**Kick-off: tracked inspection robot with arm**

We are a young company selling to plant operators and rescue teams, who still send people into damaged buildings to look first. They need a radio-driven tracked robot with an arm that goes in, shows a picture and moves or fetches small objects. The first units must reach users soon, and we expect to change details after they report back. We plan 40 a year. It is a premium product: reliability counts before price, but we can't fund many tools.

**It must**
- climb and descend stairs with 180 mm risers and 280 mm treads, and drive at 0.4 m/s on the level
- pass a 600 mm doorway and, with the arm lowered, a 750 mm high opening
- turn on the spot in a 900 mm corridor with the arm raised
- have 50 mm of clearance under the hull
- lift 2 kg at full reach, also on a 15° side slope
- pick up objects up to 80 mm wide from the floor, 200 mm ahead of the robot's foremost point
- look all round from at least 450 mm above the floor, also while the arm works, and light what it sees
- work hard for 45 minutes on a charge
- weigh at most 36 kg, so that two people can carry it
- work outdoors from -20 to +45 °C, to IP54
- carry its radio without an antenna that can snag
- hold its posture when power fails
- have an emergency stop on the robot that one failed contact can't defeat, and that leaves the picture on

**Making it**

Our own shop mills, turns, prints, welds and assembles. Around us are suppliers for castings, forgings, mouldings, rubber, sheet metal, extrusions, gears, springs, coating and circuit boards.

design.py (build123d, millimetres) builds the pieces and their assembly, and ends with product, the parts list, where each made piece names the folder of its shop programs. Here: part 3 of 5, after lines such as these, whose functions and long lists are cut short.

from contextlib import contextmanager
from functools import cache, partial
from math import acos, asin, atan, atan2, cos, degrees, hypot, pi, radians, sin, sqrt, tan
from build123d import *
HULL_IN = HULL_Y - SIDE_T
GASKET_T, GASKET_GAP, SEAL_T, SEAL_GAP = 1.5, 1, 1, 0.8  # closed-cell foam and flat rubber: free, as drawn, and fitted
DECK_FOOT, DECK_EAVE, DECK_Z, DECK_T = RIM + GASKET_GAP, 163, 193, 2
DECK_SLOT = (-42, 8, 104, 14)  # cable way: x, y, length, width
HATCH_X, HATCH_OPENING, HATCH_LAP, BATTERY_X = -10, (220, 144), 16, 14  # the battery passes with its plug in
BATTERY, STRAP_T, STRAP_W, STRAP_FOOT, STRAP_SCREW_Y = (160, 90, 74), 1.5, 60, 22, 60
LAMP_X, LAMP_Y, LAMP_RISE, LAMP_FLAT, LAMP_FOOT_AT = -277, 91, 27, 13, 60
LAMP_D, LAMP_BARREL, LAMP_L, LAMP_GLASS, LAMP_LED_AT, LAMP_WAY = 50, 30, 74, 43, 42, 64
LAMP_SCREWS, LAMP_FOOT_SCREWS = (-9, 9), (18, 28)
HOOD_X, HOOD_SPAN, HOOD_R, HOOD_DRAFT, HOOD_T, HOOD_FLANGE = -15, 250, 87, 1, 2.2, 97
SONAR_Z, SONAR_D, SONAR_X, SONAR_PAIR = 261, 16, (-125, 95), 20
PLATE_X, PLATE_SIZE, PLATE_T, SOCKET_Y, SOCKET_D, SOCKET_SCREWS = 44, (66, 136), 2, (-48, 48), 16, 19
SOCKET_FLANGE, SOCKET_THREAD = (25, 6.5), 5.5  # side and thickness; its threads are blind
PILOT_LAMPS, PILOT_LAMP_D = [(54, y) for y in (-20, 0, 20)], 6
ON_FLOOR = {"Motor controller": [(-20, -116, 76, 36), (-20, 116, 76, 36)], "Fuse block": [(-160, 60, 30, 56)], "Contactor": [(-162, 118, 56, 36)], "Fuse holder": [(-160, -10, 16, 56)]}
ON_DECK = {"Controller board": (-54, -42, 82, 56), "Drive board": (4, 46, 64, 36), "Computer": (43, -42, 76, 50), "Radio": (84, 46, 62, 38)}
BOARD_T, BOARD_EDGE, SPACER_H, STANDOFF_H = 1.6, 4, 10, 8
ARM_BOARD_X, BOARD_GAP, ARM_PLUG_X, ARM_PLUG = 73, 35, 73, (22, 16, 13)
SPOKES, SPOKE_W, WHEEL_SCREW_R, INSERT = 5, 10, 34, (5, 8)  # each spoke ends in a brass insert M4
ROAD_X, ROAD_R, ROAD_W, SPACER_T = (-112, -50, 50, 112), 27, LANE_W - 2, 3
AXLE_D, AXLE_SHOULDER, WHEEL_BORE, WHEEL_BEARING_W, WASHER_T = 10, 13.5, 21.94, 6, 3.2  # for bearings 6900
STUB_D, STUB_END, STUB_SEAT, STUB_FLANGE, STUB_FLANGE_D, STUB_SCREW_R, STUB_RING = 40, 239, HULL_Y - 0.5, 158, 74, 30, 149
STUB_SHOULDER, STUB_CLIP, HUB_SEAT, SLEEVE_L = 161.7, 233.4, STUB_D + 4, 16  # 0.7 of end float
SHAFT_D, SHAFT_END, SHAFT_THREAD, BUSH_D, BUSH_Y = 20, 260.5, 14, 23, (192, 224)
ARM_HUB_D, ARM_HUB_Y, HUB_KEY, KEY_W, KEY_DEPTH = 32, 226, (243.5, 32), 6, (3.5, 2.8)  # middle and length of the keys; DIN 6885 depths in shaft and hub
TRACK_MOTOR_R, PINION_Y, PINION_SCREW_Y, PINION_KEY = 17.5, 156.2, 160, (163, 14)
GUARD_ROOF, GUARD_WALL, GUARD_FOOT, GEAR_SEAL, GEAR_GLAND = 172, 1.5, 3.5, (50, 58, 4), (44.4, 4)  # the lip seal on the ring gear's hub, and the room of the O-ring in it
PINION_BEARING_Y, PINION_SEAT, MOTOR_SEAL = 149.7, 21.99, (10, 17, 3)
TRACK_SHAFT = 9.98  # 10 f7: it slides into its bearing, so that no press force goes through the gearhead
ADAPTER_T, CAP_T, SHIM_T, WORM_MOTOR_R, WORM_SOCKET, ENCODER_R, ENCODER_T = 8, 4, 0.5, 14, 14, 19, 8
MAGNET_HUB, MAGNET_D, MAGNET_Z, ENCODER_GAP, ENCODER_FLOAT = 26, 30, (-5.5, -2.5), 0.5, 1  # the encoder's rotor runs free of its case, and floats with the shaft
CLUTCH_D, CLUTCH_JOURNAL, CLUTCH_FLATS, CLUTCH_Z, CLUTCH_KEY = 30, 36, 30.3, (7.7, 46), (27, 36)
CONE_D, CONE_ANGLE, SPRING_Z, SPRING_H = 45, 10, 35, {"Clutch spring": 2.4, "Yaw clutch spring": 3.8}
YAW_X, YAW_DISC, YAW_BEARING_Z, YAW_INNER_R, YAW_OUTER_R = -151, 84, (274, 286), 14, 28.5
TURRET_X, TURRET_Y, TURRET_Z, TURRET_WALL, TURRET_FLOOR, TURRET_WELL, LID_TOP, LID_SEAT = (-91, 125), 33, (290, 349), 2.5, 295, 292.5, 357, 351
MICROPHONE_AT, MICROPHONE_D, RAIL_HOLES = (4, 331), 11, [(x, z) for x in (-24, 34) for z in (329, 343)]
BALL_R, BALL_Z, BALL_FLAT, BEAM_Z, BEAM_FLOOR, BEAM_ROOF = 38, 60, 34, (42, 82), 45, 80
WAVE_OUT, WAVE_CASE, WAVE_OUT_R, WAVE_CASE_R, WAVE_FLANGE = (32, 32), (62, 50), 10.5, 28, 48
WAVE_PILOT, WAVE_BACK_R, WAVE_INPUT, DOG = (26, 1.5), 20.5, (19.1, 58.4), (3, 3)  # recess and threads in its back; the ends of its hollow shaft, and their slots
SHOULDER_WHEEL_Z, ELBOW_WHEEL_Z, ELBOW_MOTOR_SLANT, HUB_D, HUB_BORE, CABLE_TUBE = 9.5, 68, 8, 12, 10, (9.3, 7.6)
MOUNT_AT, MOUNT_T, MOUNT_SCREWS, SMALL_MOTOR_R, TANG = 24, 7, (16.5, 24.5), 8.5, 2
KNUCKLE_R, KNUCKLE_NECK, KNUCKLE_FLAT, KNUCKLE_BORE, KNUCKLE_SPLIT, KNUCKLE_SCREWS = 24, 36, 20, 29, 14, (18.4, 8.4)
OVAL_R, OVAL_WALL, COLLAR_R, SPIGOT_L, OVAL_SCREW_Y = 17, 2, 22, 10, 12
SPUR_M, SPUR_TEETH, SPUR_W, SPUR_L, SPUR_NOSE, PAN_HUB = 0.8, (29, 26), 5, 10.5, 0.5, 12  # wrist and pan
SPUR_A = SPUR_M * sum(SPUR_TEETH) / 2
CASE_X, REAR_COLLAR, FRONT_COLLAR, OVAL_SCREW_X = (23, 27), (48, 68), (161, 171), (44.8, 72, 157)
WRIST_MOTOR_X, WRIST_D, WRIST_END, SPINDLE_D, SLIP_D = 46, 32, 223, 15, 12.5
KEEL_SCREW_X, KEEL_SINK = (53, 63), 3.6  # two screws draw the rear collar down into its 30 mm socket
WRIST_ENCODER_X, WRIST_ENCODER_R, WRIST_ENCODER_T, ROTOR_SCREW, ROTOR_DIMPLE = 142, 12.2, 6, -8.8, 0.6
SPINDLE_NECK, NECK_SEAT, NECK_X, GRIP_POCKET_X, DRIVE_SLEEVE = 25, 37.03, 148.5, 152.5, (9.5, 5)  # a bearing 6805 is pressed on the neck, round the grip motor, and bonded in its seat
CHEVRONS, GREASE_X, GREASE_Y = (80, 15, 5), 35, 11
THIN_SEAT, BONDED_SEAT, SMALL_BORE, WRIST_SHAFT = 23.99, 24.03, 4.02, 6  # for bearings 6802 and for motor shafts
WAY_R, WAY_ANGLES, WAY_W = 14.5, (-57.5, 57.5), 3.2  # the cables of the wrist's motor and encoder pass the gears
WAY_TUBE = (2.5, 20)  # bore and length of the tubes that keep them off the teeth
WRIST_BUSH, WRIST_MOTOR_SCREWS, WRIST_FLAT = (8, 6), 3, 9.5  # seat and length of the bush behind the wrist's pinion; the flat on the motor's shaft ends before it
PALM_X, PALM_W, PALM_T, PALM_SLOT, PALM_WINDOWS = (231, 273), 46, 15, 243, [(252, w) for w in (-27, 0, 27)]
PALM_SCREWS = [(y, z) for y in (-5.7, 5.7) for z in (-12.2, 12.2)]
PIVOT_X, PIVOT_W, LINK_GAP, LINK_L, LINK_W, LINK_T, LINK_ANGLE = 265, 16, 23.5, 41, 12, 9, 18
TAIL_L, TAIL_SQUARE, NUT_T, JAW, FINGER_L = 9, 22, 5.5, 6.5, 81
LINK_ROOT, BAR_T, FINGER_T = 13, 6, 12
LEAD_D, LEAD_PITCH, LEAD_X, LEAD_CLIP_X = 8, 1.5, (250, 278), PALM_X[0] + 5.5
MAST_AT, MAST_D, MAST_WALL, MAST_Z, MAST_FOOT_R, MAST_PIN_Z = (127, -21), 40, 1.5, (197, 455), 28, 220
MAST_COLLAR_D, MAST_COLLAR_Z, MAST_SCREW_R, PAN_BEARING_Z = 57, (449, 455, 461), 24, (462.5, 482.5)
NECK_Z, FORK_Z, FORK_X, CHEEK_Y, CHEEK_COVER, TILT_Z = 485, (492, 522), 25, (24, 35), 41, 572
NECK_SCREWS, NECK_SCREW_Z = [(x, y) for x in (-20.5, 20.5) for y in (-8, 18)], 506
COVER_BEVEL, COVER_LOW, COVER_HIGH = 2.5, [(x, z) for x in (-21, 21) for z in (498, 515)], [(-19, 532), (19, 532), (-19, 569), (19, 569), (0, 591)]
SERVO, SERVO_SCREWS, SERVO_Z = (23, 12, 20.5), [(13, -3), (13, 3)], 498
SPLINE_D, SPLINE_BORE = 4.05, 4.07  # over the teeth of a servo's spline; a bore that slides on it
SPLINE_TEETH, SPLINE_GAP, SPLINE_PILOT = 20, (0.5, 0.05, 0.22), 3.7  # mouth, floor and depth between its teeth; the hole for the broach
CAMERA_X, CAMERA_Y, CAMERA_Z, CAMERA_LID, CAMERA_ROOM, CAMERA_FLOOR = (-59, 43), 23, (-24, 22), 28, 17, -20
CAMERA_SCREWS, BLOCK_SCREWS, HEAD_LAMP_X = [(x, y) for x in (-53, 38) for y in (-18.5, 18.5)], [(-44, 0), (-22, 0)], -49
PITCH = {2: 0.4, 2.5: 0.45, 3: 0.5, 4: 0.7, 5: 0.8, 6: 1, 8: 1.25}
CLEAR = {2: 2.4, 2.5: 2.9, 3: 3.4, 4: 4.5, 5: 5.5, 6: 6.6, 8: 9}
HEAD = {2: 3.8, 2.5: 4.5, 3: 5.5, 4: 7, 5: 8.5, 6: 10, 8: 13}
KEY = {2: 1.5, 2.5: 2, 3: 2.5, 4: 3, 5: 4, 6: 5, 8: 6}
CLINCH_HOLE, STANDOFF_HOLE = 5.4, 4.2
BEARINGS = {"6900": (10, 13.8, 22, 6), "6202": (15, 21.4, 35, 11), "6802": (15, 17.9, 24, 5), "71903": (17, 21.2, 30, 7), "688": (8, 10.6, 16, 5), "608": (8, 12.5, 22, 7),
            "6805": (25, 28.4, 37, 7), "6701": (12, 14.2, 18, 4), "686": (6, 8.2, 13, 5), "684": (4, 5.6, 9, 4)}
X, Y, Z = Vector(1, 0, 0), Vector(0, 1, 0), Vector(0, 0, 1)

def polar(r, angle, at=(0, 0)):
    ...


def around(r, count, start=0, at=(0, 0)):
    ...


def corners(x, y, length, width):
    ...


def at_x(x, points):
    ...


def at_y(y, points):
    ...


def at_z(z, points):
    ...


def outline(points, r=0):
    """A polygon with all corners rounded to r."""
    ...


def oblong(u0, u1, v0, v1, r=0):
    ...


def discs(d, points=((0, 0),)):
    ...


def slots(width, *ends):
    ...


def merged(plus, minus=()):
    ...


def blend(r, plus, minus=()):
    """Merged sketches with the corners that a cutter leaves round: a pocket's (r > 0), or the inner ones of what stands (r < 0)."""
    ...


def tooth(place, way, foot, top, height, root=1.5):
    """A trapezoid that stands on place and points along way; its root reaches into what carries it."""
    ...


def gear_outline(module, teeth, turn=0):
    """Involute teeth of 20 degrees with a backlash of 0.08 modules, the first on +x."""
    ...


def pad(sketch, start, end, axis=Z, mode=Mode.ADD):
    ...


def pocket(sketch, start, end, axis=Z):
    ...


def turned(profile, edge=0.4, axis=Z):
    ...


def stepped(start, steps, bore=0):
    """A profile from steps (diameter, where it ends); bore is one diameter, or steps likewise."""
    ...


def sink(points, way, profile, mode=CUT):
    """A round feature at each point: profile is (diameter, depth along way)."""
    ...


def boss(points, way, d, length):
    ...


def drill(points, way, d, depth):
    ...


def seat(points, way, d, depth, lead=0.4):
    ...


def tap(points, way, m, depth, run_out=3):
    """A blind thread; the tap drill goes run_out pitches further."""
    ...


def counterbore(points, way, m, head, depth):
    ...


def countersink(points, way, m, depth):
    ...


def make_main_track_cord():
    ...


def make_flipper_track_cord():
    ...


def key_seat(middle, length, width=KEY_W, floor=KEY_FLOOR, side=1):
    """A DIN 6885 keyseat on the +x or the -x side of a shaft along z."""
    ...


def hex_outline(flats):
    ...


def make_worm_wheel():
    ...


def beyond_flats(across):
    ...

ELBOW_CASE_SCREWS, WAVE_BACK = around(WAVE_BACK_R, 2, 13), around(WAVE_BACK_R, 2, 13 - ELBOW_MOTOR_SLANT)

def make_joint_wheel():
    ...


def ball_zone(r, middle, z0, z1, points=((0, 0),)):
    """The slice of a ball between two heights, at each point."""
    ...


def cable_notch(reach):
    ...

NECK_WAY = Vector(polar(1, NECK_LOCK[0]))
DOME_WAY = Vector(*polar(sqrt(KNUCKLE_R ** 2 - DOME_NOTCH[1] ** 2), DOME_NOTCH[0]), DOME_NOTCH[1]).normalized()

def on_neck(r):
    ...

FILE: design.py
def make_knuckle():
    with BuildPart() as p:
        ball_zone(KNUCKLE_R, 0, -KNUCKLE_SPLIT, KNUCKLE_R - 4)
        pad(discs(KNUCKLE_NECK), KNUCKLE_SPLIT, WAVE_OUT[1] + 1)
        seat([(0, 0, -KNUCKLE_SPLIT)], Z, KNUCKLE_BORE, 2 * KNUCKLE_SPLIT)
        seat([(0, 0, WAVE_OUT[1] + 1)], -Z, WAVE_OUT[0] + 0.05, 1)
        drill([(0, 0, 0)], Z, 13, 40)
        drill(at_z(0, around(WAVE_OUT_R, 6)), Z, CLEAR[4], 40)
        pocket(oblong(-20, 20, -20, 20), KNUCKLE_FLAT, 30, X)
        drill([(KNUCKLE_FLAT, 0, 0)], -X, SLIP_D, 12)
        drill(at_x(KNUCKLE_FLAT, corners(0, 0, *KNUCKLE_SCREWS)), -X, 3, 12)
        drill([(-KNUCKLE_R, 0, 0)], X, 5, 12)  # a rod pushes the leads on into the forearm; a set screw plugs it
        drill([on_neck(KNUCKLE_NECK / 2)], -NECK_WAY, 4, KNUCKLE_NECK / 2 - WAVE_OUT_R)
        pocket(cable_notch(12.1), KNUCKLE_FLAT - 12, KNUCKLE_FLAT, X)
    return p.part


def make_knuckle_dome():
    """An O-ring 25 x 2 seals and holds it, so that it can be pulled off to reach the elbow's screws."""
    fit = KNUCKLE_BORE - 0.1
    with BuildPart() as p:
        ball_zone(KNUCKLE_R, 0, -KNUCKLE_R - 1, -KNUCKLE_SPLIT)
        sink([(0, 0, -KNUCKLE_SPLIT)], Z, stepped(0, [(fit, 1), (KNUCKLE_BORE - 3.1, 3.6), (fit, 7)])[:-2], Mode.ADD)
        chamfer(p.edges().group_by(Axis.Z)[-1], 0.4)
        drill([(0, 0, 7 - KNUCKLE_SPLIT)], -Z, 22, 10)
        drill([DOME_WAY * KNUCKLE_R], -DOME_WAY, 3.5, 2)
    return p.part


def oval(r):
    """The forearm's section: the spindle, and the roll motor above it."""
    return slots(2 * r, ((0, 0), (SPUR_A, 0)))


SPIGOT_R = OVAL_R - OVAL_WALL - 0.03
WRIST_MOTOR_HOLES = around(SMALL_MOTOR_R, WRIST_MOTOR_SCREWS, 0, (SPUR_A, 0))


def keel_screws(r):
    return [(x, -r, 0) for x in KEEL_SCREW_X]


def round_oval(x, r, y=OVAL_SCREW_Y):
    """A place on each flank and on the crown, with the way inward."""
    return [((x, y, s * r), Z * -s) for s in (-1, 1)] + [((x, SPUR_A + r, 0), -Y)]


def oval_screws(x, tapped, crown=True):
    for place, way in round_oval(x, SPIGOT_R if tapped else OVAL_R)[:2 + crown]:
        if tapped and way != -Y:
            tap([place], way, 3, 5)
        else:
            drill([place], way, 3 if tapped else CLEAR[3], 5)


def make_wrist_gear_case():
    back, floor = CASE_X
    with BuildPart() as p:
        pad(oval(OVAL_R), back, REAR_COLLAR[0], X)
        pad(oval(COLLAR_R), *REAR_COLLAR, X)
        pad(discs(28), KNUCKLE_FLAT, back, X)
        pocket(oval(OVAL_R - OVAL_WALL), REAR_COLLAR[0] - SPIGOT_L, REAR_COLLAR[1], X)
        pocket(oval(OVAL_R - OVAL_WALL - 0.5), floor, REAR_COLLAR[0], X)
        counterbore(keel_screws(COLLAR_R), Y, 4, KEEL_SINK, 9)
        drill([(floor, 0, 0)], -X, SLIP_D, 10)
        pocket(cable_notch(13.1), KNUCKLE_FLAT, floor, X)
        drill(at_x(floor, [polar(13, angle) for angle in WAY_ANGLES]), -X, 5, floor - back - 0.8)
        counterbore(at_x(floor, corners(0, 0, *KNUCKLE_SCREWS)), -X, 3, 3.2, 10)
        oval_screws(OVAL_SCREW_X[0], False, False)
        for place, way in round_oval(GREASE_X, OVAL_R, GREASE_Y):
            drill([place], way, 3, 5)  # grease ports
    return p.part


def make_rear_collar():
    back, front = REAR_COLLAR[0] - SPIGOT_L, REAR_COLLAR[1] + SPIGOT_L
    with BuildPart() as p:
        pad(oval(SPIGOT_R), back, front, X)
        seat([(back, 0, 0)], X, THIN_SEAT, 5)
        drill([(back, 0, 0)], X, 19, 6)
        drill([(back, 0, 0)], X, 16.5, 50)
        drill(keel_screws(SPIGOT_R), Y, 4, 9)
        drill([(front, SPUR_A, 0)], -X, 22.2, front - WRIST_MOTOR_X)
        seat([(back, SPUR_A, 0)], X, *WRIST_BUSH)
        drill([(back, SPUR_A, 0)], X, 7, 10)
        drill(at_x(back, [polar(WAY_R, angle) for angle in WAY_ANGLES]), X, WAY_W + 0.2, 50)
        counterbore(at_x(back, WRIST_MOTOR_HOLES), X, 3, 3.5, 10)
        for x in OVAL_SCREW_X[:2]:
            oval_screws(x, True, x > REAR_COLLAR[1])
    return p.part


def make_forearm_shroud():
    first, pitch, count = CHEVRONS
    marks = slots(2.2, *[((first + k * pitch, SPUR_A / 2 + 6), (first + k * pitch + 13, SPUR_A / 2 - 9)) for k in range(count)])
    with BuildPart() as p:
        pad(oval(OVAL_R), REAR_COLLAR[1], FRONT_COLLAR[0], X)
        pocket(oval(OVAL_R - OVAL_WALL), REAR_COLLAR[1], FRONT_COLLAR[0], X)
        for s in (-1, 1):
            pocket(marks, s * OVAL_R, s * (OVAL_R - 0.5))
        for x in OVAL_SCREW_X[1:]:
            oval_screws(x, False)
    return p.part


def make_front_collar():
    back, front, (_, race, _, width) = WRIST_ENCODER_X, FRONT_COLLAR[1], BEARINGS["6805"]
    with BuildPart() as p:
        pad(oval(COLLAR_R), *FRONT_COLLAR, X)
        pad(oval(SPIGOT_R), back, front, X)
        seat([(front, 0, 0)], -X, NECK_SEAT, width)
        drill([(front, 0, 0)], -X, race + 3, width + 0.5)
        drill([(front, 0, 0)], -X, SPINDLE_NECK + 1, front - NECK_X + 0.5)
        drill([(back, 0, 0)], X, 19, 30)
        drill([(back, SPUR_A + 2, 0)], X, 18, front - back - width - 2)
        tap(at_x(back, around(WRIST_ENCODER_R, 2, 90)), X, 2, 4.7)
        oval_screws(OVAL_SCREW_X[2], True)
    return p.part


WRIST_GEAR_X = REAR_COLLAR[0] - SPIGOT_L - SPUR_L
WRIST_TEETH_X = WRIST_GEAR_X + SPUR_L - SPUR_NOSE  # the teeth lie next to the bearings, and the hubs point back
SPUR_SCREW, SPINDLE_DIMPLE, SLEEVE_X, WAY_TUBE_X = SPUR_W + 2.5, 1.2, WRIST_GEAR_X + 1, WRIST_TEETH_X - SPUR_W - 0.5


def make_wrist_spindle():
    back, front, (mouth, depth) = WRIST_GEAR_X, FRONT_COLLAR[1], DRIVE_SLEEVE
    outside = stepped(back, [(SPINDLE_D, NECK_X), (SPINDLE_NECK, front), (28, front + 1), (WRIST_D, WRIST_END)])[:-2]
    inside = stepped(back, [(mouth, SLEEVE_X + depth), (9, GRIP_POCKET_X - 6 * tan(radians(20)))])[:-2] + [(21, GRIP_POCKET_X), (22.2, GRIP_POCKET_X), (22.2, WRIST_END)]
    with BuildPart() as p:
        turned(outside + inside[::-1], 0.4, X)
        tap(at_x(WRIST_END, PALM_SCREWS), -X, 3, 7)
        for x, depth in ((WRIST_TEETH_X - SPUR_SCREW, SPINDLE_DIMPLE), (WRIST_ENCODER_X + ROTOR_SCREW, ROTOR_DIMPLE)):
            drill([(x, -SPINDLE_D / 2, 0)], Y, 3.1, depth)  # the set screws of gear and encoder stand in these as pins
    return p.part


def spur(teeth, hub):
    pad(gear_outline(SPUR_M, teeth), 0, SPUR_W)
    pad(discs(hub), SPUR_W, SPUR_L - SPUR_NOSE)


def make_spindle_gear():
    with BuildPart() as p:
        spur(SPUR_TEETH[0], 21)
        pad(discs(17.5), -SPUR_NOSE, 0)  # bears on an inner ring only
        seat([(0, 0, -SPUR_NOSE)], Z, SPINDLE_D + 0.02, SPUR_L, 0.3)
        drill([(0, 0, SPUR_SCREW)], X, 3, 10.5)
    return p.part


def make_spindle_pinion():
    """Slides on to the pan servo's spline, into which the cup of its set screw bites."""
    with BuildPart() as p:
        spur(SPUR_TEETH[1], PAN_HUB)
        seat([(0, 0, 0)], Z, SPLINE_BORE, SPUR_L, 0.3)
        drill([(0, 0, SPUR_SCREW)], X, 3, PAN_HUB / 2)
    return p.part


def flatted_bore():
    return merged([discs(WRIST_SHAFT + 0.04)], [oblong(WRIST_SHAFT / 2 - 0.48, 9, -9, 9)])


def make_wrist_pinion():
    with BuildPart() as p:
        spur(SPUR_TEETH[1], 14)
        pocket(flatted_bore(), 0, SPUR_L)
        drill([(0, 0, SPUR_SCREW)], X, 3, 7)
    return p.part


# ---------------------------------------------------------------- gripper
def make_grip_motor_plate():
    with BuildPart() as p:
        turned(stepped(WRIST_END, [(WRIST_D, PALM_X[0])], [(11, PALM_X[0] - 1.8), (14, PALM_X[0] - 1.5), (22.05, PALM_X[0])]), 0.3, X)
        drill(at_x(WRIST_END, PALM_SCREWS), X, 3.2, 10)
        counterbore(at_x(PALM_X[0], around(SMALL_MOTOR_R, 2)), -X, 2, 4, 10)
    return p.part


PALM_PIVOTS = [(PIVOT_X, s * (PIVOT_W + k * LINK_GAP)) for s in (-1, 1) for k in (0, 1)]
FORK_GAP = LINK_T + 0.1


def pivot_holes(points, half, shoulder):
    """For shoulder screws of 4 mm with M3."""
    drill(at_y(half, points), -Y, 4.02, shoulder)
    drill(at_y(-half, points), Y, 3, 6)


def make_palm():
    back, front = PALM_X
    with BuildPart() as p:
        pad(outline([(back, -31), (back + 17, -PALM_W), (front, -PALM_W), (front, PALM_W), (back + 17, PALM_W), (back, 31)], 4), -PALM_T, PALM_T, Y)
        pocket(oblong(PALM_SLOT, front, -FORK_GAP, FORK_GAP), -PALM_W, PALM_W)
        drill(at_y(PALM_T, PALM_WINDOWS), -Y, 14, 2 * PALM_T)
        pivot_holes(PALM_PIVOTS, PALM_T, 25)
        seat([(back, 0, 0)], X, 22, 5.5, 0.3)  # bearing 608
        drill([(back, 0, 0)], X, 13, PALM_SLOT - back)
        counterbore(at_x(PALM_SLOT, PALM_SCREWS), -X, 3, 4.5, PALM_SLOT - back)
    return p.part


def make_lead_screw():
    """8 x 1.5: it locks itself."""
    with BuildPart() as p:
        turned(stepped(WRIST_END + 0.5, [(10.4, PALM_X[0] - 1.5), (LEAD_D, LEAD_X[0] - 3), (6, LEAD_X[0]), (LEAD_D, LEAD_X[1])], [(SMALL_BORE, WRIST_END + 12), (3.8, WRIST_END + 13), (0, LEAD_X[1])]), 0.4, X)
        pocket(merged([discs(10)], [discs(6)]), LEAD_CLIP_X, LEAD_CLIP_X + 0.75, X)  # for a ring DIN 6799, which bears the thrust of opening
        drill([(WRIST_END + 3.7, 0, 0)], Y, 3, 6)
    return p.part


def make_grip_nut():
    with BuildPart() as p:
        pad(oblong(-5, 5, -12, 12, 1), -NUT_T, NUT_T, Y)
        pocket(slots(3.06, *[((0, s * 6.8), (0, s * 15)) for s in (-1, 1)]), -NUT_T, NUT_T, Y)
        drill([(-5, 0, 0)], X, LEAD_D, 10)
    return p.part


TAIL = polar(TAIL_L, -90 - TAIL_SQUARE)
LINK_EYES = ((0, 0), (LINK_L, 0))


def link_bar():
    """Beyond its root a link is thinner."""
    for s in (-1, 1):
        pocket(oblong(LINK_ROOT, 2 * LINK_L, -LINK_W, LINK_W), s * BAR_T, s * LINK_T, Y)
    drill(at_y(LINK_T, LINK_EYES), -Y, 4.05, 2 * LINK_T)


def make_inner_link():
    with BuildPart() as p:
        pad(blend(-2.2, [slots(LINK_W, LINK_EYES), slots(5.6, ((0, 0), TAIL))]), -LINK_T, LINK_T, Y)
        pocket(oblong(-20, 9, -20, 20), -NUT_T - 0.1, NUT_T + 0.1, Y)
        link_bar()
        drill(at_y(LINK_T, [TAIL]), -Y, 2.98, 2 * LINK_T)
    return p.part


def make_outer_link():
    with BuildPart() as p:
        pad(slots(LINK_W, LINK_EYES), -LINK_T, LINK_T, Y)
        link_bar()
    return p.part


def make_finger_right():
    """From its inner pivot; the serrated face looks toward -z."""
    notch, heel, back = 39, 10, LINK_GAP + 7.5
    shape = outline([(-7, -JAW), (FINGER_L, -JAW), (FINGER_L, 1), (notch - 2, 8), (heel, 17), (heel, back), (-7, back)])
    with BuildPart() as p:
        pad(shape, -FINGER_T, FINGER_T, Y)
        fillet([p.edges().filter_by(Axis.Y).sort_by_distance((x, 0, z))[0] for x, z in ((heel, 17), (notch - 2, 8))], 3.2)
        pocket(outline([(notch - 22, -JAW - 12), (notch + 22, -JAW - 12), (notch, 10 - JAW)], 3.2), -FINGER_T, FINGER_T, Y)
        pocket(oblong(-10, 7, -10, 40), -BAR_T - 0.1, BAR_T + 0.1, Y)
        pocket(oblong(heel + 4, FINGER_L, -7, 7, 4.2), 5, back)
        pocket(merged([oblong(x, x + 4.2, -20, 20) for x in (*range(10, 26, 5), *range(51, 77, 5))]), -JAW, 0.8 - JAW)
        pivot_holes([(0, 0), (0, LINK_GAP)], FINGER_T, 20)
    return p.part


def make_finger_left():
    right = make_finger_right()
    with BuildPart() as p:
        add(right)
        mirror(about=Plane.XY, mode=Mode.REPLACE)
    return p.part


# ---------------------------------------------------------------- mast and head
MAST_PINS = [Vector(polar(1, a)) for a in (0, 90, 180, 270)]
MAST_SOCKET = MAST_D + 8


def make_mast_foot():
    with BuildPart() as p:
        turned(stepped(DECK_Z, [(66, MAST_Z[0]), (MAST_SOCKET, MAST_PIN_Z + 10)], [(30, MAST_Z[0]), (MAST_D + 0.2, MAST_PIN_Z + 10)]))
        drill(at_z(DECK_Z, around(MAST_FOOT_R, 4, 45)), Z, CLEAR[4], 4)
        for way in MAST_PINS:
            drill([Z * MAST_PIN_Z], way, 5, MAST_SOCKET / 2)
    return p.part


def make_mast_tube():
    with BuildPart() as p:
        turned(stepped(MAST_Z[0], [(MAST_D, MAST_Z[1])], MAST_D - 2 * MAST_WALL), 0)
    return p.part


def make_mast_flange():
    """With the hood it forms the groove of an O-ring 40 x 2."""
    with BuildPart() as p:
        turned(stepped(0, [(64, 3.8)], [(MAST_D + 3.1, 2.6), (MAST_D + 0.3, 3.8)]), 0)
    return p.part


def make_mast_collar():
    low, high, _ = MAST_COLLAR_Z
    with BuildPart() as p:
        turned(stepped(low, [(MAST_COLLAR_D, high)], MAST_D + 0.1))
        drill(at_z(low, around(MAST_SCREW_R, 4)), Z, 3, high - low)
    return p.part


PAN_SLIP_Z, PAN_GEAR_Z = MAST_COLLAR_Z[1] + 2, NECK_Z + 2.5


def make_pan_spindle():
    _, low, high = MAST_COLLAR_Z
    top = PAN_GEAR_Z + SPUR_L
    with BuildPart() as p:
        turned(stepped(low - 8, [(MAST_D - 2 * MAST_WALL - 0.3, low), (MAST_COLLAR_D, high), (17.5, PAN_BEARING_Z[0]), (SPINDLE_D, top)], [(SLIP_D, PAN_SLIP_Z), (9, top)]))
        counterbore(at_z(high, around(MAST_SCREW_R, 4)), -Z, 3, 3.2, high - low)
    return p.part


def make_pan_spacer():
    with BuildPart() as p:
        turned(stepped(0, [(17.8, PAN_GEAR_Z - PAN_BEARING_Z[1])], SPINDLE_D + 0.2), 0)
    return p.part


def pan_room():
    return merged([discs(31), discs(23.2, [(0, -SPUR_A)])])


def make_pan_neck():
    with BuildPart() as p:
        pad(oblong(-FORK_X, FORK_X, -CHEEK_Y[1], FORK_X, 1), NECK_Z, FORK_Z[0])
        pad(discs(36), MAST_COLLAR_Z[2] + 1, NECK_Z)
        pocket(pan_room(), NECK_Z + 2, FORK_Z[0])
        seat([(0, 0, MAST_COLLAR_Z[2] + 1)], Z, BONDED_SEAT, PAN_BEARING_Z[1] - MAST_COLLAR_Z[2] - 1)
        drill([(0, 0, PAN_BEARING_Z[1])], Z, 21, 10)
        drill(at_z(NECK_Z, NECK_SCREWS), Z, 3, 7)
    return p.part


PAN_SERVO = Pos(0, -SPUR_A, SERVO_Z) * Rot(180, 0, 0)
HEAD_WAY_Z = 507


def make_pan_housing():
    low, high = FORK_Z
    with BuildPart() as p:
        pad(oblong(-FORK_X, FORK_X, -CHEEK_Y[1], CHEEK_Y[1]), low, high)
        pocket(outline([(-FORK_X, high - 11), (11 - FORK_X, high), (-FORK_X, high)]), -CHEEK_Y[0], CHEEK_Y[0], Y)  # room for the camera's chin
        pocket(pan_room(), low, SERVO_Z + 0.5)
        pocket(outline([(-10, -30.5), (18.5, -30.5), (18.5, -13.5), (10, -13.5), (10, 22), (-10, 22)], 3.2), low, SERVO_Z + SERVO[2])
        pocket(oblong(-15.5, 15.5, -12, 22, 6.5), low, SERVO_Z + SERVO[2] - 3)
        counterbore([(x, y - SPUR_A, high) for x, y in SERVO_SCREWS], -Z, 2, 2.1, 5)
        counterbore(at_z(high, NECK_SCREWS), -Z, 3, high - NECK_SCREW_Z, high - low)
        drill([(0, CHEEK_Y[1], HEAD_WAY_Z)], -Y, 10, 15)
        for s in (-1, 1):
            tap(at_y(s * CHEEK_Y[1], COVER_LOW), Y * -s, 3, 6.5)
    return p.part


def arch(half, low):
    return merged([oblong(-half, half, low, TILT_Z), discs(2 * half, [(0, TILT_Z)])])


def spline_outline(d):
    """The 20-tooth spline of a micro servo, d over its teeth, the first on +x."""
    return merged([discs(d)], [tooth(q, -Vector(q).normalized(), *SPLINE_GAP, root=0.05) for q in around(d / 2, SPLINE_TEETH, 180 / SPLINE_TEETH)])


def fork_cheek_blank():
    inner, outer = CHEEK_Y
    with BuildPart() as p:
        pad(arch(FORK_X, FORK_Z[1]), inner, outer, Y)
        sink([(0, inner, TILT_Z)], -Y, [(10, 0), (10, inner - CAMERA_Y), (7.99, inner - CAMERA_Y), (7.99, 5.6), (7.19, 6)], Mode.ADD)
        pocket(slots(28, ((0, FORK_Z[1] + 17), (0, TILT_Z))), inner + 2, outer, Y)
        seat([(0, inner - 6, TILT_Z)], Y, SPLINE_PILOT, 20, 0.5)
        tap(at_y(outer, COVER_HIGH), -Y, 3, 6.5)
    return p.part


def make_fork_cheek():
    """Its trunnion carries a bearing 688; the splined bore slides on to the servo's shaft on the left, and takes the cable's grommet on the right."""
    blank = fork_cheek_blank()
    with BuildPart() as p:
        add(blank)
        pocket(spline_outline(SPLINE_BORE).moved(Pos(0, TILT_Z)), 0, CHEEK_Y[1], Y)
    return p.part


def make_fork_cover():
    with BuildPart() as p:
        pad(arch(FORK_X, FORK_Z[0]), CHEEK_Y[1], CHEEK_COVER, Y)
        chamfer(p.edges().group_by(Axis.Y)[-1], COVER_BEVEL)
        pocket(slots(28, ((0, FORK_Z[0] + 18), (0, TILT_Z))), CHEEK_Y[1], CHEEK_COVER - 1.5, Y)
        counterbore(at_y(CHEEK_COVER, COVER_LOW + COVER_HIGH), -Y, 3, 3.2, 6)
    return p.part


def camera_outline():
    (front, rear), bevel = CAMERA_X, 3
    return outline([(front, bevel - CAMERA_Y), (front + bevel, -CAMERA_Y), (rear, -CAMERA_Y), (rear, CAMERA_Y), (front + bevel, CAMERA_Y), (front, CAMERA_Y - bevel)])


def make_camera_case():
    """About the tilt axis."""
    front, rear = CAMERA_X
    with BuildPart() as p:
        pad(camera_outline(), *CAMERA_Z)
        pocket(oblong(front + 6, rear - 4, -CAMERA_ROOM, CAMERA_ROOM, 6.5), CAMERA_FLOOR, CAMERA_Z[1])
        pocket(oblong(front + 11, -11, 2.5 - CAMERA_Y, CAMERA_Y - 2.5, 6.5), CAMERA_FLOOR, CAMERA_Z[1])
        tap(at_z(CAMERA_Z[1], CAMERA_SCREWS), -Z, 3, 7.5)
        countersink(at_z(CAMERA_Z[0], BLOCK_SCREWS), Z, 3, 5)
        seat([(front, 0, 0)], X, 32.4, 3, 1)
        drill([(front, 0, 0)], X, 26, 8)
        for s in (-1, 1):
            seat([(0, s * CAMERA_Y, 0)], Y * -s, 15.99, 5)
        drill([(0, -CAMERA_Y, 0)], Y, 12, 2 * CAMERA_Y)
        counterbore(at_y(-CAMERA_Y, SERVO_SCREWS), Y, 2, 2.1, 6)
    return p.part


def make_camera_lid():
    foot = (HEAD_LAMP_X + LAMP_FOOT_AT, 0)
    with BuildPart() as p:
        pad(camera_outline(), CAMERA_Z[1], CAMERA_LID)
        chamfer(p.edges().group_by(Axis.Z)[-1], 3)
        counterbore(at_z(CAMERA_LID, CAMERA_SCREWS), -Z, 3, 4, 6)
        countersink(at_z(CAMERA_Z[1], corners(*foot, *LAMP_FOOT_SCREWS)), Z, 3, 6)
        drill(at_z(CAMERA_Z[1], [foot]), Z, 7, 6)
    return p.part


def board_size(name):
    """Length, width and screw holes of a circuit board."""
    length, width = ON_DECK[name][2:]
    return length + 2 * BOARD_EDGE, width + 2 * BOARD_EDGE, corners(0, 0, length, width)


def board(name):
    length, width, holes = board_size(name)
    with BuildPart() as p:
        pad(oblong(-length / 2, length / 2, -width / 2, width / 2), 0, BOARD_T)
        drill(at_z(0, holes), Z, 3.2, BOARD_T)
    return p.part


def make_controller_board():
    return board("Controller board")


def make_drive_board():
    return board("Drive board")


# ---------------------------------------------------------------- bought parts
def screw_shape(standard, m, length):
    head = {"ISO4762": [(HEAD[m], 0), (HEAD[m], 0.9 * m), (0.9 * HEAD[m], m), (0, m)], "ISO7380": [(1.9 * m, 0), (1.9 * m, 0.08 * m), (1.72 * m, 0.22 * m), (0.95 * m, 0.55 * m), (0, 0.55 * m)],
            "ISO10642": [(2.24 * m, 0), (0, 0)], "ISO4026": [(0, 0)]}[standard]
    top, key = head[-1][1], KEY[m] if standard == "ISO4762" else 0.55 * m
    with BuildPart() as p:
        turned([(0, -length), (0.77 * m, -length), (m, 0.12 * m - length), (m, -0.62 * m if standard == "ISO10642" else 0), *head], 0)
        pocket(hex_outline(key), top - 0.45 * m, top)
    return p.part


def ring(bore, d, height, start=0):
    with BuildPart() as p:
        turned(stepped(start, [(d, start + height)], bore), 0)
    return p.part


def sleeve(start, steps, bore=0, edge=0):
    with BuildPart() as p:
        turned(stepped(start, steps, bore), edge)
    return p.part


def bearing_ring(size, outer):
    bore, race, d, width = BEARINGS[size]
    return sleeve(0, [(d, width)], race + 0.6, 0.3) if outer else sleeve(0, [(race, width)], bore, 0.3)


def hexagon(flats, height, bore=0, stud=None):
    with BuildPart() as p:
        pad(hex_outline(flats), 0, height)
        drill([(0, 0, height)], -Z, bore, 7 if stud else height)
        if stud:
            boss([(0, 0, 0)], -Z, bore, stud)
    return p.part


def key(width, length):
    """DIN 6885 A, lying along z on x = 0."""
    with BuildPart() as p:
        pad(slots(width, ((0, (width - length) / 2), (0, (length - width) / 2))), 0, width, X)
    return p.part


def make_end_washer():
    with BuildPart() as p:
        turned(stepped(0, [(AXLE_SHOULDER, WASHER_T)]))
        countersink([(0, 0, WASHER_T)], -Z, 5, WASHER_T)
    return p.part


def o_ring(bore, cord=2):
    with BuildPart() as p:
        Torus((bore + cord) / 2, cord / 2)
    return p.part


def make_slot_grommet():
    length, width = DECK_SLOT[2:]
    ends = [(s * (length - width) / 2, 0) for s in (-1, 1)]
    with BuildPart() as p:
        pad(slots(width + 5, ends), 0, 1)
        pad(slots(width, ends), -DECK_T - 1, 0)
        pocket(slots(width - 2, ends), -DECK_T - 1, 1)
    return p.part


def make_circlip():
    with BuildPart() as p:
        pad(merged([discs(46.5), discs(7, [(21.3, -5), (21.3, 5)])], [discs(37.5), oblong(0, 40, -1.5, 1.5), discs(2.5, [(21.6, -5), (21.6, 5)])]), 0, 1.75)
    return p.part


def make_retaining_ring():
    with BuildPart() as p:
        pad(merged([discs(12)], [discs(6), oblong(0, 9, -2.63, 2.63)]), 0, 0.7)
    return p.part


def disc_spring(height):
    with BuildPart() as p:
        turned([(31, height + 0.02), (37, height + 0.02), (63, 1.8), (63, -0.02), (57, -0.02), (31, height - 1.8)], 0)
    return p.part


def make_clutch_nut():
    with BuildPart() as p:
        turned(stepped(0, [(38, 1.5), (45, 7)], CLUTCH_D))
        pocket(merged([oblong(20.5, 25, -2.5, 2.5).rotate(Axis.Z, 90 * k) for k in range(4)]), 0, 7)
    return p.part


# diameter, length, pilot (diameter, height), screws (thread, radius, count), shaft (diameter, length), grams, what it is
MOTORS = {
    "Track motor": (42, 124, (25, 2), (4, TRACK_MOTOR_R, 4), (TRACK_SHAFT, 26.5), 900, "brushless planetary gear motor 42 mm, 24 V 100 W 4500 rpm, 49:1 in three stages for 15 N m and 22 at peak, with encoder and spring brake, keyed shaft 10 f7"),
    "Flipper motor": (36, 126, (19.95, 2), (3, WORM_MOTOR_R, 4), (8, 18), 590, "brushless planetary gear motor 36 mm, 24 V 90 W 4500 rpm, 33:1 for 8 N m, with encoder and spring brake"),
    "Yaw motor": (36, 78, (19.95, 2), (3, WORM_MOTOR_R, 4), (8, 18), 320, "DC planetary gear motor 36 mm, 24 V 20 W 3200 rpm, 19:1, with encoder and suppression capacitors"),
    "Shoulder motor": (26, 86, None, (2, SMALL_MOTOR_R, 2), (4, 5), 200, "coreless DC motor 26 mm, 24 V 38 W 7000 rpm, 51 mN m, with encoder, spring brake and suppression capacitors"),
    "Elbow motor": (22, 74, None, (2, SMALL_MOTOR_R, 2), (4, 5), 130, "coreless DC motor 22 mm, 24 V 30 W 10000 rpm, 29 mN m, with encoder, spring brake and suppression capacitors"),
    "Wrist motor": (22, 78, None, (3, SMALL_MOTOR_R, WRIST_MOTOR_SCREWS), (WRIST_SHAFT, 17.5), 135, "DC planetary gear motor 22 mm, 24 V 10 W, 316:1, with encoder and suppression capacitors"),
    "Grip motor": (22, 66, None, (2, SMALL_MOTOR_R, 2), (4, 10), 100, "DC planetary gear motor 22 mm, 24 V 6 W, 62:1, with encoder and suppression capacitors"),
}


def motor_case(name):
    """Its face is z = 0; the keyed plug sits in its back."""
    d, length, pilot, (m, r, count), (shaft, _), *_ = MOTORS[name]
    nose = pilot[1] if pilot else 0
    with BuildPart() as p:
        turned(stepped(-length, [(d - 1, 12 - length), (d, 0), *([pilot] if pilot else [])], [(0, -20), (shaft + 4.1, -12), (shaft + 0.04, nose)]), 0.3)
        drill(at_z(0, around(r, count)), -Z, m, 2.5 * m)
        pocket(oblong(-5, 5, -3, 3), -length, 4 - length)
    return p.part


def motor_shaft(name):
    d, length = MOTORS[name][4]
    with BuildPart() as p:
        turned(stepped(-19.95, [(d + 4, -12.05), (d, length)]), 0.3)
        if MOTORS[name][3][1] == WORM_MOTOR_R:
            boss([(-7, 0, 9.5)], X, 3, 14)
        elif name == "Track motor":
            key_seat(PINION_KEY[0] - HULL_IN, PINION_KEY[1], 2.98, 3.2)
        elif name in ("Shoulder motor", "Elbow motor"):
            pocket(merged(beyond_flats(TANG)), 1.5, length)
        else:
            pocket(oblong(d / 2 - 0.5, d, -d, d), length - WRIST_FLAT if name == "Wrist motor" else 2.5, length)
    return p.part


def make_wave_gear_case():
    with BuildPart() as p:
        turned(stepped(BALL_FLAT + 2.2, [(WAVE_CASE[1], WAVE_FLANGE), (WAVE_CASE[0], BALL_Z)], [(WAVE_OUT[0] + 0.06, 39), (42.1, 44), (22.06, 50), (30.1, 56), (22.06, BALL_Z)]), 0.3)
        drill([(0, 0, BALL_Z)], -Z, *WAVE_PILOT)
        counterbore(at_z(BALL_Z, around(WAVE_CASE_R, 8)), -Z, 3, 3.2, BALL_Z - WAVE_FLANGE)
        drill(at_z(BALL_Z, WAVE_BACK), -Z, 3, 10)
    return p.part


def make_wave_generator():
    (front, back), (width, depth) = WAVE_INPUT, DOG
    with BuildPart() as p:
        turned(stepped(front, [(HUB_D, 44.3), (22, 50.05), (30, 55.95), (22, back)], HUB_BORE), 0)
        for start, end in ((front, front + depth), (back - depth, back)):
            pocket(oblong(-8, 8, -width / 2, width / 2), start, end)
    return p.part


def make_wave_gear_output():
    with BuildPart() as p:
        turned(stepped(WAVE_OUT[1], [(WAVE_OUT[0], 39.05), (42, 43.95)], 13), 0.3)
        drill(at_z(WAVE_OUT[1], around(WAVE_OUT_R, 6)), Z, 4, 9)
    return p.part


def make_ring_encoder():
    bore, room = MAGNET_HUB + 2 * ENCODER_GAP, MAGNET_D + 2 * ENCODER_GAP
    with BuildPart() as p:
        turned(stepped(-ENCODER_T, [(45, 0)], [(bore, MAGNET_Z[0] - ENCODER_FLOAT), (room, MAGNET_Z[1] + ENCODER_FLOAT), (bore, 0)]))
        drill(at_z(0, around(ENCODER_R, 2)), -Z, CLEAR[3], ENCODER_T)
    return p.part


def make_wrist_encoder():
    with BuildPart() as p:
        turned(stepped(-WRIST_ENCODER_T, [(29, 0)], [(18.06, -4.5), (20.1, -1.5), (18.06, 0)]))
        drill(at_z(0, around(WRIST_ENCODER_R, 2, 90)), -Z, CLEAR[2], WRIST_ENCODER_T)
    return p.part


def make_wrist_encoder_rotor():
    with BuildPart() as p:
        turned(stepped(-11.5, [(20, -WRIST_ENCODER_T - 0.2), (18, -4.45), (20, -1.55), (18, -0.5)], SPINDLE_D + 0.05), 0)
        drill([(0, 0, ROTOR_SCREW)], X, 3, 11)
    return p.part


def make_servo():
    length, width, height = SERVO
    with BuildPart() as p:
        pad(oblong(-width / 2, length - width / 2, -width / 2, width / 2, 1), -height, 0)
        sink([(0, 0, 0)], -Z, [(4.09, 0), (4.09, 5), (8.1, 5), (8.1, 9)])
        drill(at_z(0, SERVO_SCREWS), -Z, 2, height)
    return p.part


def make_servo_shaft():
    with BuildPart() as p:
        turned(stepped(-8.95, [(8, -5.05), (SPLINE_D, 0)]), 0)
        pad(spline_outline(SPLINE_D), 0, 10)
    return p.part


def make_zoom_camera():
    with BuildPart() as p:
        pad(oblong(-15, 15, CAMERA_FLOOR, 15, 3), CAMERA_X[0] + 10, -12, X)
        sink([(CAMERA_X[0] + 4, 0, 0)], X, [(20, 0), (24, 2), (24, 6)], Mode.ADD)
        sink([(CAMERA_X[0] + 4, 0, 0)], X, [(16, 0), (8, 2)])
        drill(at_z(CAMERA_FLOOR, BLOCK_SCREWS), Z, 3, 6)
    return p.part


# the case on its base plate (length, width, height), grams, what it is
BOXES = {
    "Motor controller": ((66, 42, 18), 70, "dual brushless motor controller 24 V 2 x 15 A with brake outputs, encoder inputs and CAN"),
    "Fuse block": ((38, 44, 24), 55, "blade fuse block 32 V with fuses 20, 20, 7.5 and 3 A, and a common return"),
    "Contactor": ((44, 38, 58), 210, "pair of DC contactors 50 A in series on one base, each with a mirror contact and a coil 24 V 2 W"),
    "Fuse holder": ((22, 44, 26), 40, "fuse holder 32 V with MIDI fuse 40 A and blade fuse 10 A"),
    "Computer": ((66, 56, 24), 130, "embedded Linux computer 9-36 V 8 W with heat sink, CAN, Ethernet and inertial sensor"),
    "Radio": ((52, 44, 16), 70, "mesh video radio 2.4 GHz with built-in antennas, 9-36 V 5 W"),
}
BOX_PLATE, SOCKET_Z = 3, 10

def boxed(name):
    (length, width, height), pitch = BOXES[name][0], (ON_DECK.get(name) or ON_FLOOR[name][0])[2:]
    with BuildPart() as p:
        pad(oblong(-pitch[0] / 2 - 4, pitch[0] / 2 + 4, -pitch[1] / 2 - 4, pitch[1] / 2 + 4, 3), 0, BOX_PLATE)
        pad(oblong(-length / 2, length / 2, -width / 2, width / 2, 2), 0, height)
        drill(at_z(0, corners(0, 0, *pitch)), Z, CLEAR[3], BOX_PLATE)
        for s in (-1, 1):
            pocket(oblong(-width / 2 + 5, width / 2 - 5, SOCKET_Z - 4, SOCKET_Z + 4), s * length / 2, s * (length / 2 - 4), X)  # sockets
        if length > 50:
            pocket(merged([oblong(x - 1.5, x + 1.5, -width, width) for x in range(-18, 19, 6)]), height - 3, height)
    return p.part


def make_battery():
    length, width, height = BATTERY
    with BuildPart() as p:
        pad(oblong(-width / 2, width / 2, 0, height, 4), BATTERY_X - length / 2, BATTERY_X + length / 2, X)
        for s in (-1, 1):
            pad(oblong(-width / 2, width / 2, 0, height + 3, 4), BATTERY_X + s * STRAP_W / 2, BATTERY_X + s * length / 2, X)  # the strap lies between these
        pocket(oblong(-11, 11, 35, 45), BATTERY_X - length / 2, BATTERY_X - length / 2 + 4, X)  # XT60 socket
    return p.part


def make_arm_plug():
    length, width, height = ARM_PLUG
    with BuildPart() as p:
        pad(oblong(-width / 2, width / 2, 0, height, 1), -length / 2, length / 2, X)
        pad(oblong(-6, 6, -2, 2), height, height + 2)
    return p.part


def make_thermal_pad():
    """Fills the room between the arm's drive board and the shoulder lid, clear of the board's posts."""
    with BuildPart() as p:
        pad(oblong(-25, 25, -14, 14), 0, LID_TOP - 2 - TURRET_Z[1])
    return p.part


SOCKET_HOLES = corners(0, 0, SOCKET_SCREWS, SOCKET_SCREWS)


def socket_flange():
    half = SOCKET_FLANGE[0] / 2
    return oblong(-half, half, -half, half, 2)


def make_flange_socket():
    mouth = SEAL_GAP + HOOD_T + PLATE_T
    with BuildPart() as p:
        pad(socket_flange(), -SOCKET_FLANGE[1], 0)
        turned(stepped(-16, [(SOCKET_D, mouth)], [(0, -3), (13, mouth)]))
        drill(at_z(0, SOCKET_HOLES), -Z, 2.5, SOCKET_THREAD)
    return p.part


def make_socket_gasket():
    with BuildPart() as p:
        pad(merged([socket_flange()], [discs(SOCKET_D), discs(2.5, SOCKET_HOLES)]), 0, SEAL_T)
    return p.part


def female(m, points, way, depth, pitch=None):
    return [{"male": False, "d": m, "pitch": pitch or PITCH[m], "from": list(q), "to": list(Vector(q) + way * depth)} for q in points]


def male(m, start, end, pitch=None):
    return [{"male": True, "d": m, "pitch": pitch or PITCH[m], "from": [0, 0, start], "to": [0, 0, end]}]


# ---------------------------------------------------------------- the list of pieces
PIECES, SHAPES = {}, {}
AL, AL_HARD, AL_SHEET, STEEL, STAINLESS, BRONZE, POM, NYLON = "aluminium 6061-T6", "aluminium 7075-T6", "aluminium 5052-H32", "alloy steel 42CrMo4", "stainless steel 303", "phosphor bronze", "acetal (POM)", "PA6"
YELLOW, BLACK, GUNMETAL, BRIGHT, BLACK_PLASTIC, RUBBER = "#e6b80f paint", "#232323 anodised aluminium", "#66615d anodised aluminium", "polished aluminium", "black plastic", "black rubber"


def made(material, finish, *names):
    for name in names:
        PIECES[name] = {"folder": name.lower().replace(" ", "_"), "material": material, "finish": finish}


def bought(name, what, shape, finish=None, material=None, grams=None, **more):
    PIECES[name] = {k: v for k, v in {"bought": what, "finish": finish, "material": material, "grams": grams, **more}.items() if v}
    SHAPES[name] = shape


made(AL_SHEET, YELLOW, "Hull pan", "Tray")
made(AL_HARD, YELLOW, "Hatch")
made(AL, YELLOW, "Hull side left", "Hull side right", "Hull rail", "Deck", "Shoulder housing", "Shoulder lid", "Port plug")
made("ASA", "#e6b80f plastic", "Hood")
made("foam", RUBBER, "Deck gasket", "Hatch gasket", "Hood gasket", "Yaw gasket", "Guard gasket", "Battery pad")
made("rubber CR", RUBBER, "Main track", "Flipper track")
made(AL_SHEET, BLACK, "Top plate", "Battery strap")
made("aluminium 6061-T4", BLACK, "Handle")
made(AL, BRIGHT, "Lamp body", "Lamp foot")
made(AL_HARD, BRIGHT, "Palm", "Inner link", "Outer link", "Finger right", "Finger left")
made(NYLON, BLACK_PLASTIC, "Sprocket spacer", "Top guide")
made(POM, BLACK_PLASTIC, "Sprocket", "Road wheel", "Slide rail", "Clutch spacer")
made("PA12", BLACK_PLASTIC, "Shoulder cable tube", "Elbow cable tube")
made(NYLON, "#56524f plastic", "Flipper wheel")
made(POM, "#56524f plastic", "Tip wheel", "Flipper roller")
made(AL, GUNMETAL, "Side frame", "Frame post", "Bogie block", "Roller bracket", "Bracket stop", "Yaw seat", "Gear guard")
made(AL_HARD, GUNMETAL, "Stub axle", "Cross shaft", "Tension shaft", "Tension lever", "Flipper arm left", "Flipper arm right", "Yaw shaft", "Clutch hub", "Clutch plate")
made(STEEL, "blackened steel", "Ring gear", "Track pinion", "Spindle gear", "Spindle pinion", "Wrist pinion")
made(STEEL, "polished steel", "Worm", "Joint worm")
made(BRONZE, "bronze", "Grip nut")
made(STAINLESS, "stainless steel", "Tip axle", "Joint hub", "Lead screw")
made(AL, "aluminium", "Worm box", "Worm cap", "Motor adapter", "Shoulder gear case", "Elbow gear case", "Gear case cap", "Motor mount", "Mast foot", "Pan spacer")
made(AL, BLACK, "Upper arm", "Upper arm cover", "Knuckle", "Knuckle dome", "Wrist gear case", "Rear collar", "Forearm shroud", "Front collar", "Grip motor plate", "Mast tube", "Mast flange", "Mast collar",
     "Pan spindle", "Pan neck", "Pan housing", "Fork cheek", "Fork cover", "Camera case", "Camera lid")
made(AL_HARD, BLACK, "Bogie beam", "Wrist spindle")
made("FR4", "green plastic", "Controller board", "Drive board")
PIECES["Lead screw"]["threads"] = [{"male": True, "d": LEAD_D, "pitch": LEAD_PITCH, "from": [LEAD_X[0], 0, 0], "to": [LEAD_X[1], 0, 0]}]
PIECES["Grip nut"]["threads"] = female(LEAD_D, [(-5, 0, 0)], X, 10, LEAD_PITCH)

for motor, (*_, (thread, circle, count), _, grams, what) in MOTORS.items():
    bought(motor, what, partial(motor_case, motor), "blackened steel", "steel", grams, threads=female(thread, at_z(0, around(circle, count)), -Z, 2.5 * thread))
    bought(motor + " shaft", what, partial(motor_shaft, motor), "steel", "steel")
OTHER_BEARINGS = {"71903": "angular contact ball bearing 71903 AC 2RS, 17 x 30 x 7", "6701": "thin ball bearing 6701 2RS, 12 x 18 x 4"}
for size in BEARINGS:
    for race in ("inner", "outer"):
        bought(f"Bearing {size} {race} ring", OTHER_BEARINGS.get(size, f"BEARING {size}"), partial(bearing_ring, size, race == "outer"), "steel", "bearing steel 100Cr6")
for box, (_, grams, what) in BOXES.items():
    bought(box, what, partial(boxed, box), BLACK_PLASTIC if box in ("Contactor", "Fuse holder", "Fuse block") else "aluminium", None, grams)

bought("Worm wheel", "throated worm wheel, module 2, 30 teeth, right hand, spun-cast CuSn12 for 60 N m, supplied with its bore finished", make_worm_wheel, "bronze", BRONZE)  # its rating for wear; the teeth bear 145 N m
bought("Joint wheel", "throated worm wheel, module 1, 20 teeth, right hand, spun-cast CuSn12, bore 14 H7", make_joint_wheel, "bronze", BRONZE)
bought("Main track cord", "endless aramid cord ply 49 x 0.8, skimmed with rubber, 1253 long", make_main_track_cord, RUBBER, "fabric")
bought("Flipper track cord", "endless aramid cord ply 33 x 0.8, skimmed with rubber, 789 long", make_flipper_track_cord, RUBBER, "fabric")
WAVE = "hollow strain wave gear reducer size 17, 100:1, 27 N m mean and 37 at peak, sealed, with crossed roller output bearing and absolute output encoder"
bought("Wave gear case", WAVE, make_wave_gear_case, "blackened steel", "steel", 270, threads=female(3, at_z(BALL_Z, WAVE_BACK), -Z, 10))
bought("Wave gear output", WAVE, make_wave_gear_output, "blackened steel", "steel", 90, threads=female(4, at_z(WAVE_OUT[1], around(WAVE_OUT_R, 6)), Z, 9))
bought("Wave generator", WAVE, make_wave_generator, "steel", "steel", 50)
YAW_BEARING = "crossed roller bearing RU42 UU, 20 x 70 x 12"


def make_yaw_bearing_outer_ring():
    with BuildPart() as p:
        turned(stepped(0, [(70, 12)], [(40.06, 4), (44.1, 8), (40.06, 12)]), 0.3)
        counterbore(at_z(12, around(YAW_OUTER_R, 6)), -Z, 3, 3.3, 12)
    return p.part


def make_yaw_bearing_inner_ring():
    with BuildPart() as p:
        turned(stepped(0, [(40, 4.02), (44, 7.98), (40, 12)], SHAFT_D), 0.3)
        drill(at_z(12, around(YAW_INNER_R, 6)), -Z, 3, 12)
    return p.part


bought("Yaw bearing outer ring", YAW_BEARING, make_yaw_bearing_outer_ring, "steel", "steel", 205)
bought("Yaw bearing inner ring", YAW_BEARING, make_yaw_bearing_inner_ring, "steel", "steel", 85, threads=female(3, at_z(12, around(YAW_INNER_R, 6)), -Z, 12))
ENCODER = f"absolute magnetic ring encoder 14 bit, bore 20, 5 V, read on its rim without contact, for {ENCODER_FLOAT} mm of end float each way"
SLIP_RING, SMALL_SERVO = "capsule slip ring 12.4 mm, 12 ways 2 A", "bus servo 200:1, 0.6 N m, 5 V 3 W, endless, with magnetic encoder and splined shaft"
bought("Ring encoder", ENCODER, make_ring_encoder, BLACK_PLASTIC, None, 15)
bought("Ring encoder rotor", ENCODER, partial(sleeve, -ENCODER_T, [(MAGNET_HUB, MAGNET_Z[0]), (MAGNET_D, MAGNET_Z[1]), (MAGNET_HUB, -ENCODER_FLOAT)], SHAFT_D + 0.05), "aluminium", None, 6)
WRIST_ENCODER = "absolute magnetic ring encoder 12 bit, hub of bore 15 for a set screw, 5 V"
bought("Wrist encoder", WRIST_ENCODER, make_wrist_encoder, BLACK_PLASTIC, None, 5)
bought("Wrist encoder rotor", WRIST_ENCODER, make_wrist_encoder_rotor, "aluminium", None, 5, threads=female(3, [(SPINDLE_D / 2, 0, ROTOR_SCREW)], X, 2.5))
bought("Arm plug", "keyed in-line connector pair with latch, 16 ways 3 A", make_arm_plug, BLACK_PLASTIC, "PA6", 6)
bought("Thermal pad", "very soft silicone thermal pad 3 W/m K, 50 x 28 x 6.5, pressed to 6", make_thermal_pad, RUBBER, "silicone")
bought("Slip ring", SLIP_RING, partial(sleeve, -14, [(SLIP_D - 0.1, 0)], [(0, -10), (8.1, -4), (5.04, 0)]), BLACK_PLASTIC, None, 6)
bought("Slip ring rotor", SLIP_RING, partial(sleeve, -9.95, [(8, -4.05), (5, 7)]), BLACK_PLASTIC, None, 2)
bought("Drive sleeve", "silicone tube 4.8 x 9.5, cut 5 long", partial(sleeve, 0, [DRIVE_SLEEVE], 4.8), RUBBER, "silicone")
bought("Pinion bush", "bronze bush ISO 4379 6 x 8 x 6, CuSn8", partial(sleeve, 0, [(WRIST_BUSH[0] + 0.03, WRIST_BUSH[1])], WRIST_SHAFT + 0.03, 0.2), "bronze", BRONZE)
bought("Guide tube", "nylon tube 1/8 in, 3.2 x 2.5, cut 20 long", partial(ring, WAY_TUBE[0], WAY_W, WAY_TUBE[1]), BLACK_PLASTIC, "PA12")
bought("Servo", SMALL_SERVO, make_servo, BLACK_PLASTIC, None, 18, threads=female(2, at_z(0, SERVO_SCREWS), -Z, SERVO[2]))
bought("Servo shaft", SMALL_SERVO, make_servo_shaft, "steel", "steel", 2)
bought("Sprocket bush", "flanged polymer plain bearing GFM-4044-14", partial(sleeve, -12, [(HUB_SEAT + 0.07, 0), (52, 2)], STUB_D + 0.04), "dark grey plastic", "PA6", 6)
bought("Sprocket sleeve", "polymer plain bearing GSM-4044-16", partial(ring, STUB_D + 0.04, HUB_SEAT + 0.07, SLEEVE_L), "dark grey plastic", "PA6", 6)
bought("Insert M4", "INSERT M4x8", partial(ring, 4, *INSERT, -INSERT[1]))
bought("Washer M4", "ISO7089 M4", partial(ring, 4.3, 9, 0.8))
bought("Shaft bush", "flanged polymer plain bearing GFM-2023-16", partial(sleeve, -15, [(BUSH_D + 0.06, 0), (29.8, 1.5)], SHAFT_D + 0.06), "dark grey plastic", "PA6", 3)
bought("Box bush", "flanged polymer plain bearing GFM-2023-07", partial(sleeve, -5.5, [(BUSH_D + 0.06, 0), (29.8, 1.5)], SHAFT_D + 0.1), "dark grey plastic", "PA6", 2)
bought("Shaft seal", "lip seal 20 x 32 x 7 NBR", partial(ring, SHAFT_D, 32, 7), RUBBER, "rubber NBR", 5)
bought("Motor seal", "lip seal 10 x 17 x 3 NBR", partial(ring, *MOTOR_SEAL), RUBBER, "rubber NBR", 1)
bought("Gear seal", "lip seal 50 x 58 x 4 NBR", partial(ring, *GEAR_SEAL), RUBBER, "rubber NBR", 5)
bought("Gear O-ring", "ORING 40x2.5", partial(o_ring, STUB_D, 2.5))
bought("O-ring", "ORING 37x2", partial(o_ring, 37))
bought("Dome O-ring", "ORING 25x2", partial(o_ring, 25))
bought("Mast O-ring", "ORING 40x2", partial(o_ring, MAST_D))
for hole, bore, length in ((4, 2.8, 8), (7, 2.1, 20), (10, 7.5, 6), (20, 16, 7)):
    bought(f"Grommet {hole}", f"push-in cable grommet for a hole of {hole} mm", partial(sleeve, -length, [(hole + 0.05, 0), (hole + 4, 1.5)], bore), RUBBER, "rubber EPDM")
bought("Slot grommet", "edge grommet strip for 2 mm sheet, cut to length", make_slot_grommet, RUBBER, "rubber EPDM")
bought("Hatch washer", "support washer DIN 988 4 x 8 x 1", partial(ring, 4.1, 8, GASKET_GAP), "stainless steel", "stainless steel 304")
bought("Worm shim", "laminated shim 30.2 x 37 x 1 in leaves of 0.025, peeled to suit", partial(ring, 30.2, 37, SHIM_T), "stainless steel", "stainless steel 304")
bought("Thrust washer", "support washer DIN 988 40 x 50 x 2", partial(ring, 40.1, 50, 2), "stainless steel", "stainless steel 304")
bought("Circlip", "circlip DIN 471 40 x 1.75", make_circlip, "stainless steel", "stainless spring steel 301", flexible=True)
for name, height in SPRING_H.items():  # 4.2 and 1.5 kN: greased, at a friction of 0.08, the cones slip at 85 and 30 N m; the nut is set against a torque wrench
    bought(name, f"disc spring DIN 2093 C63, 63 x 31 x 1.8, free height 4.15, pressed to {height}", partial(disc_spring, height), "blackened steel", "spring steel")
bought("Clutch nut", "self-locking shaft nut M30 x 1.5", make_clutch_nut, "steel", "steel", threads=female(CLUTCH_D, [(0, 0, 0)], Z, 7, 1.5))
bought("Clutch key", "parallel key DIN 6885 A 6 x 6 x 36", partial(key, KEY_W, CLUTCH_KEY[1]), "steel", "steel C45")
bought("Flipper key", "parallel key DIN 6885 A 6 x 6 x 32, zinc-plated", partial(key, KEY_W, HUB_KEY[1]), "zinc steel", "steel C45")
bought("Pinion key", "parallel key DIN 6885 A 3 x 3 x 14", partial(key, 3, PINION_KEY[1]), "steel", "steel C45")
bought("End washer M5", "countersunk washer 5.5 x 13.5 x 3.2", make_end_washer, "stainless steel", "stainless steel 304")
bought("Wide washer M6", "wide washer 6.4 x 20 x 2", partial(ring, 6.4, 20, 2), "stainless steel", "stainless steel 304")
bought("Hub washer M6", "wide washer 6.4 x 27 x 2", partial(ring, 6.4, 27, 2), "stainless steel", "stainless steel 304")
bought("Bearing spacer", "spacer washer 10.1 x 13.5 x 3", partial(ring, AXLE_D + 0.1, AXLE_SHOULDER, SPACER_T), "stainless steel", "stainless steel 304")
bought("Retaining ring", "DIN6799 6", make_retaining_ring)
for d in (3, 4):
    bought(f"Dowel {d}x8", f"ISO2338 {d}x8", partial(sleeve, 0, [(d, 8)], 0, d / 10))
bought("Tension washer", "ISO7089 M20", partial(ring, 21, 37, 3))
bought("Tension nut", "ISO4035 M20x1.5", partial(hexagon, 30, 10, 20))
bought("Clinch nut", "CLINCH M4", partial(sleeve, -0.9, [(CLINCH_HOLE, 0), (7.9, 2)], 4))
bought("Standoff", "STANDOFF M3x8", partial(ring, 3, STANDOFF_HOLE, STANDOFF_H))
for height in (SPACER_H, BOARD_GAP):
    bought(f"Spacer M3x{height}", f"hexagon spacer M3 x {height}, male and female", partial(hexagon, 5, height, 3, 5), "brass", "brass C360", threads=male(3, 0, -5) + female(3, [(0, 0, height)], -Z, 7))
bought("Tail pin", "ISO2338 3x18", partial(ring, 0, 3, 2 * LINK_T))
for name, shoulder, head, lock in (("Pivot screw", 25, 4, "thread lock"), ("Finger screw", 20, 4, "thread lock"), ("Hood screw", 4, 3, "nylon patch DIN 267-28")):
    bought(name, f"shoulder screw 4 x {shoulder}, M3, {lock}", partial(sleeve, -shoulder - 4, [(3, -shoulder), (3.99, 0), (7, head)], [(0, head - 2), (2.6, head)], 0.3),
           "stainless steel", "stainless steel 304", threads=male(3, -shoulder, -shoulder - 4))
bought("Battery", "lithium-ion battery 25.9 V 15 Ah with protection board and thermistor", make_battery, "blue plastic", None, 1850)
bought("Lamp glass", "toughened glass disc 42.6 x 3", partial(ring, 0, LAMP_GLASS - 0.4, 3), "clear", "glass")
bought("Lamp LED", "LED module 20 mm, 24 V 3 W, with driver", partial(sleeve, 0, [(20, 1.6), (8, 4)]), "white plastic", "aluminium", 3)
bought("Camera window", "coated glass window 32 x 2", partial(ring, 0, 32, 2), "clear", "glass")
bought("Zoom camera", "zoom camera block 1080p with Ethernet, 5 V 2 W", make_zoom_camera, "#2c2f55 plastic", None, 70, threads=female(3, at_z(CAMERA_FLOOR, BLOCK_SCREWS), Z, 6))
bought("Ultrasonic sensor", "sealed ultrasonic ranging sensor 16 mm, 40 kHz, 5 V, bus", partial(sleeve, -13, [(SONAR_D - 0.1, 0.6)], 0, 0.4), BLACK_PLASTIC, "ABS", 4)
bought("Microphone", "sealed microphone 11 mm, 5 V", partial(ring, 0, MICROPHONE_D - 0.1, 5), BLACK_PLASTIC, "ABS", 2)
bought("Pilot lamp", "panel LED 6 mm with resistor, 5 V", partial(sleeve, -10, [(PILOT_LAMP_D - 0.1, 0), (7, 0.8)]), BLACK_PLASTIC, "PC", 1)
bought("Flange socket", "sealed flange socket 16 mm, 8 poles, for tether and payload", make_flange_socket, BLACK_PLASTIC, "aluminium", 14, threads=female(2.5, at_z(0, SOCKET_HOLES), -Z, SOCKET_THREAD))
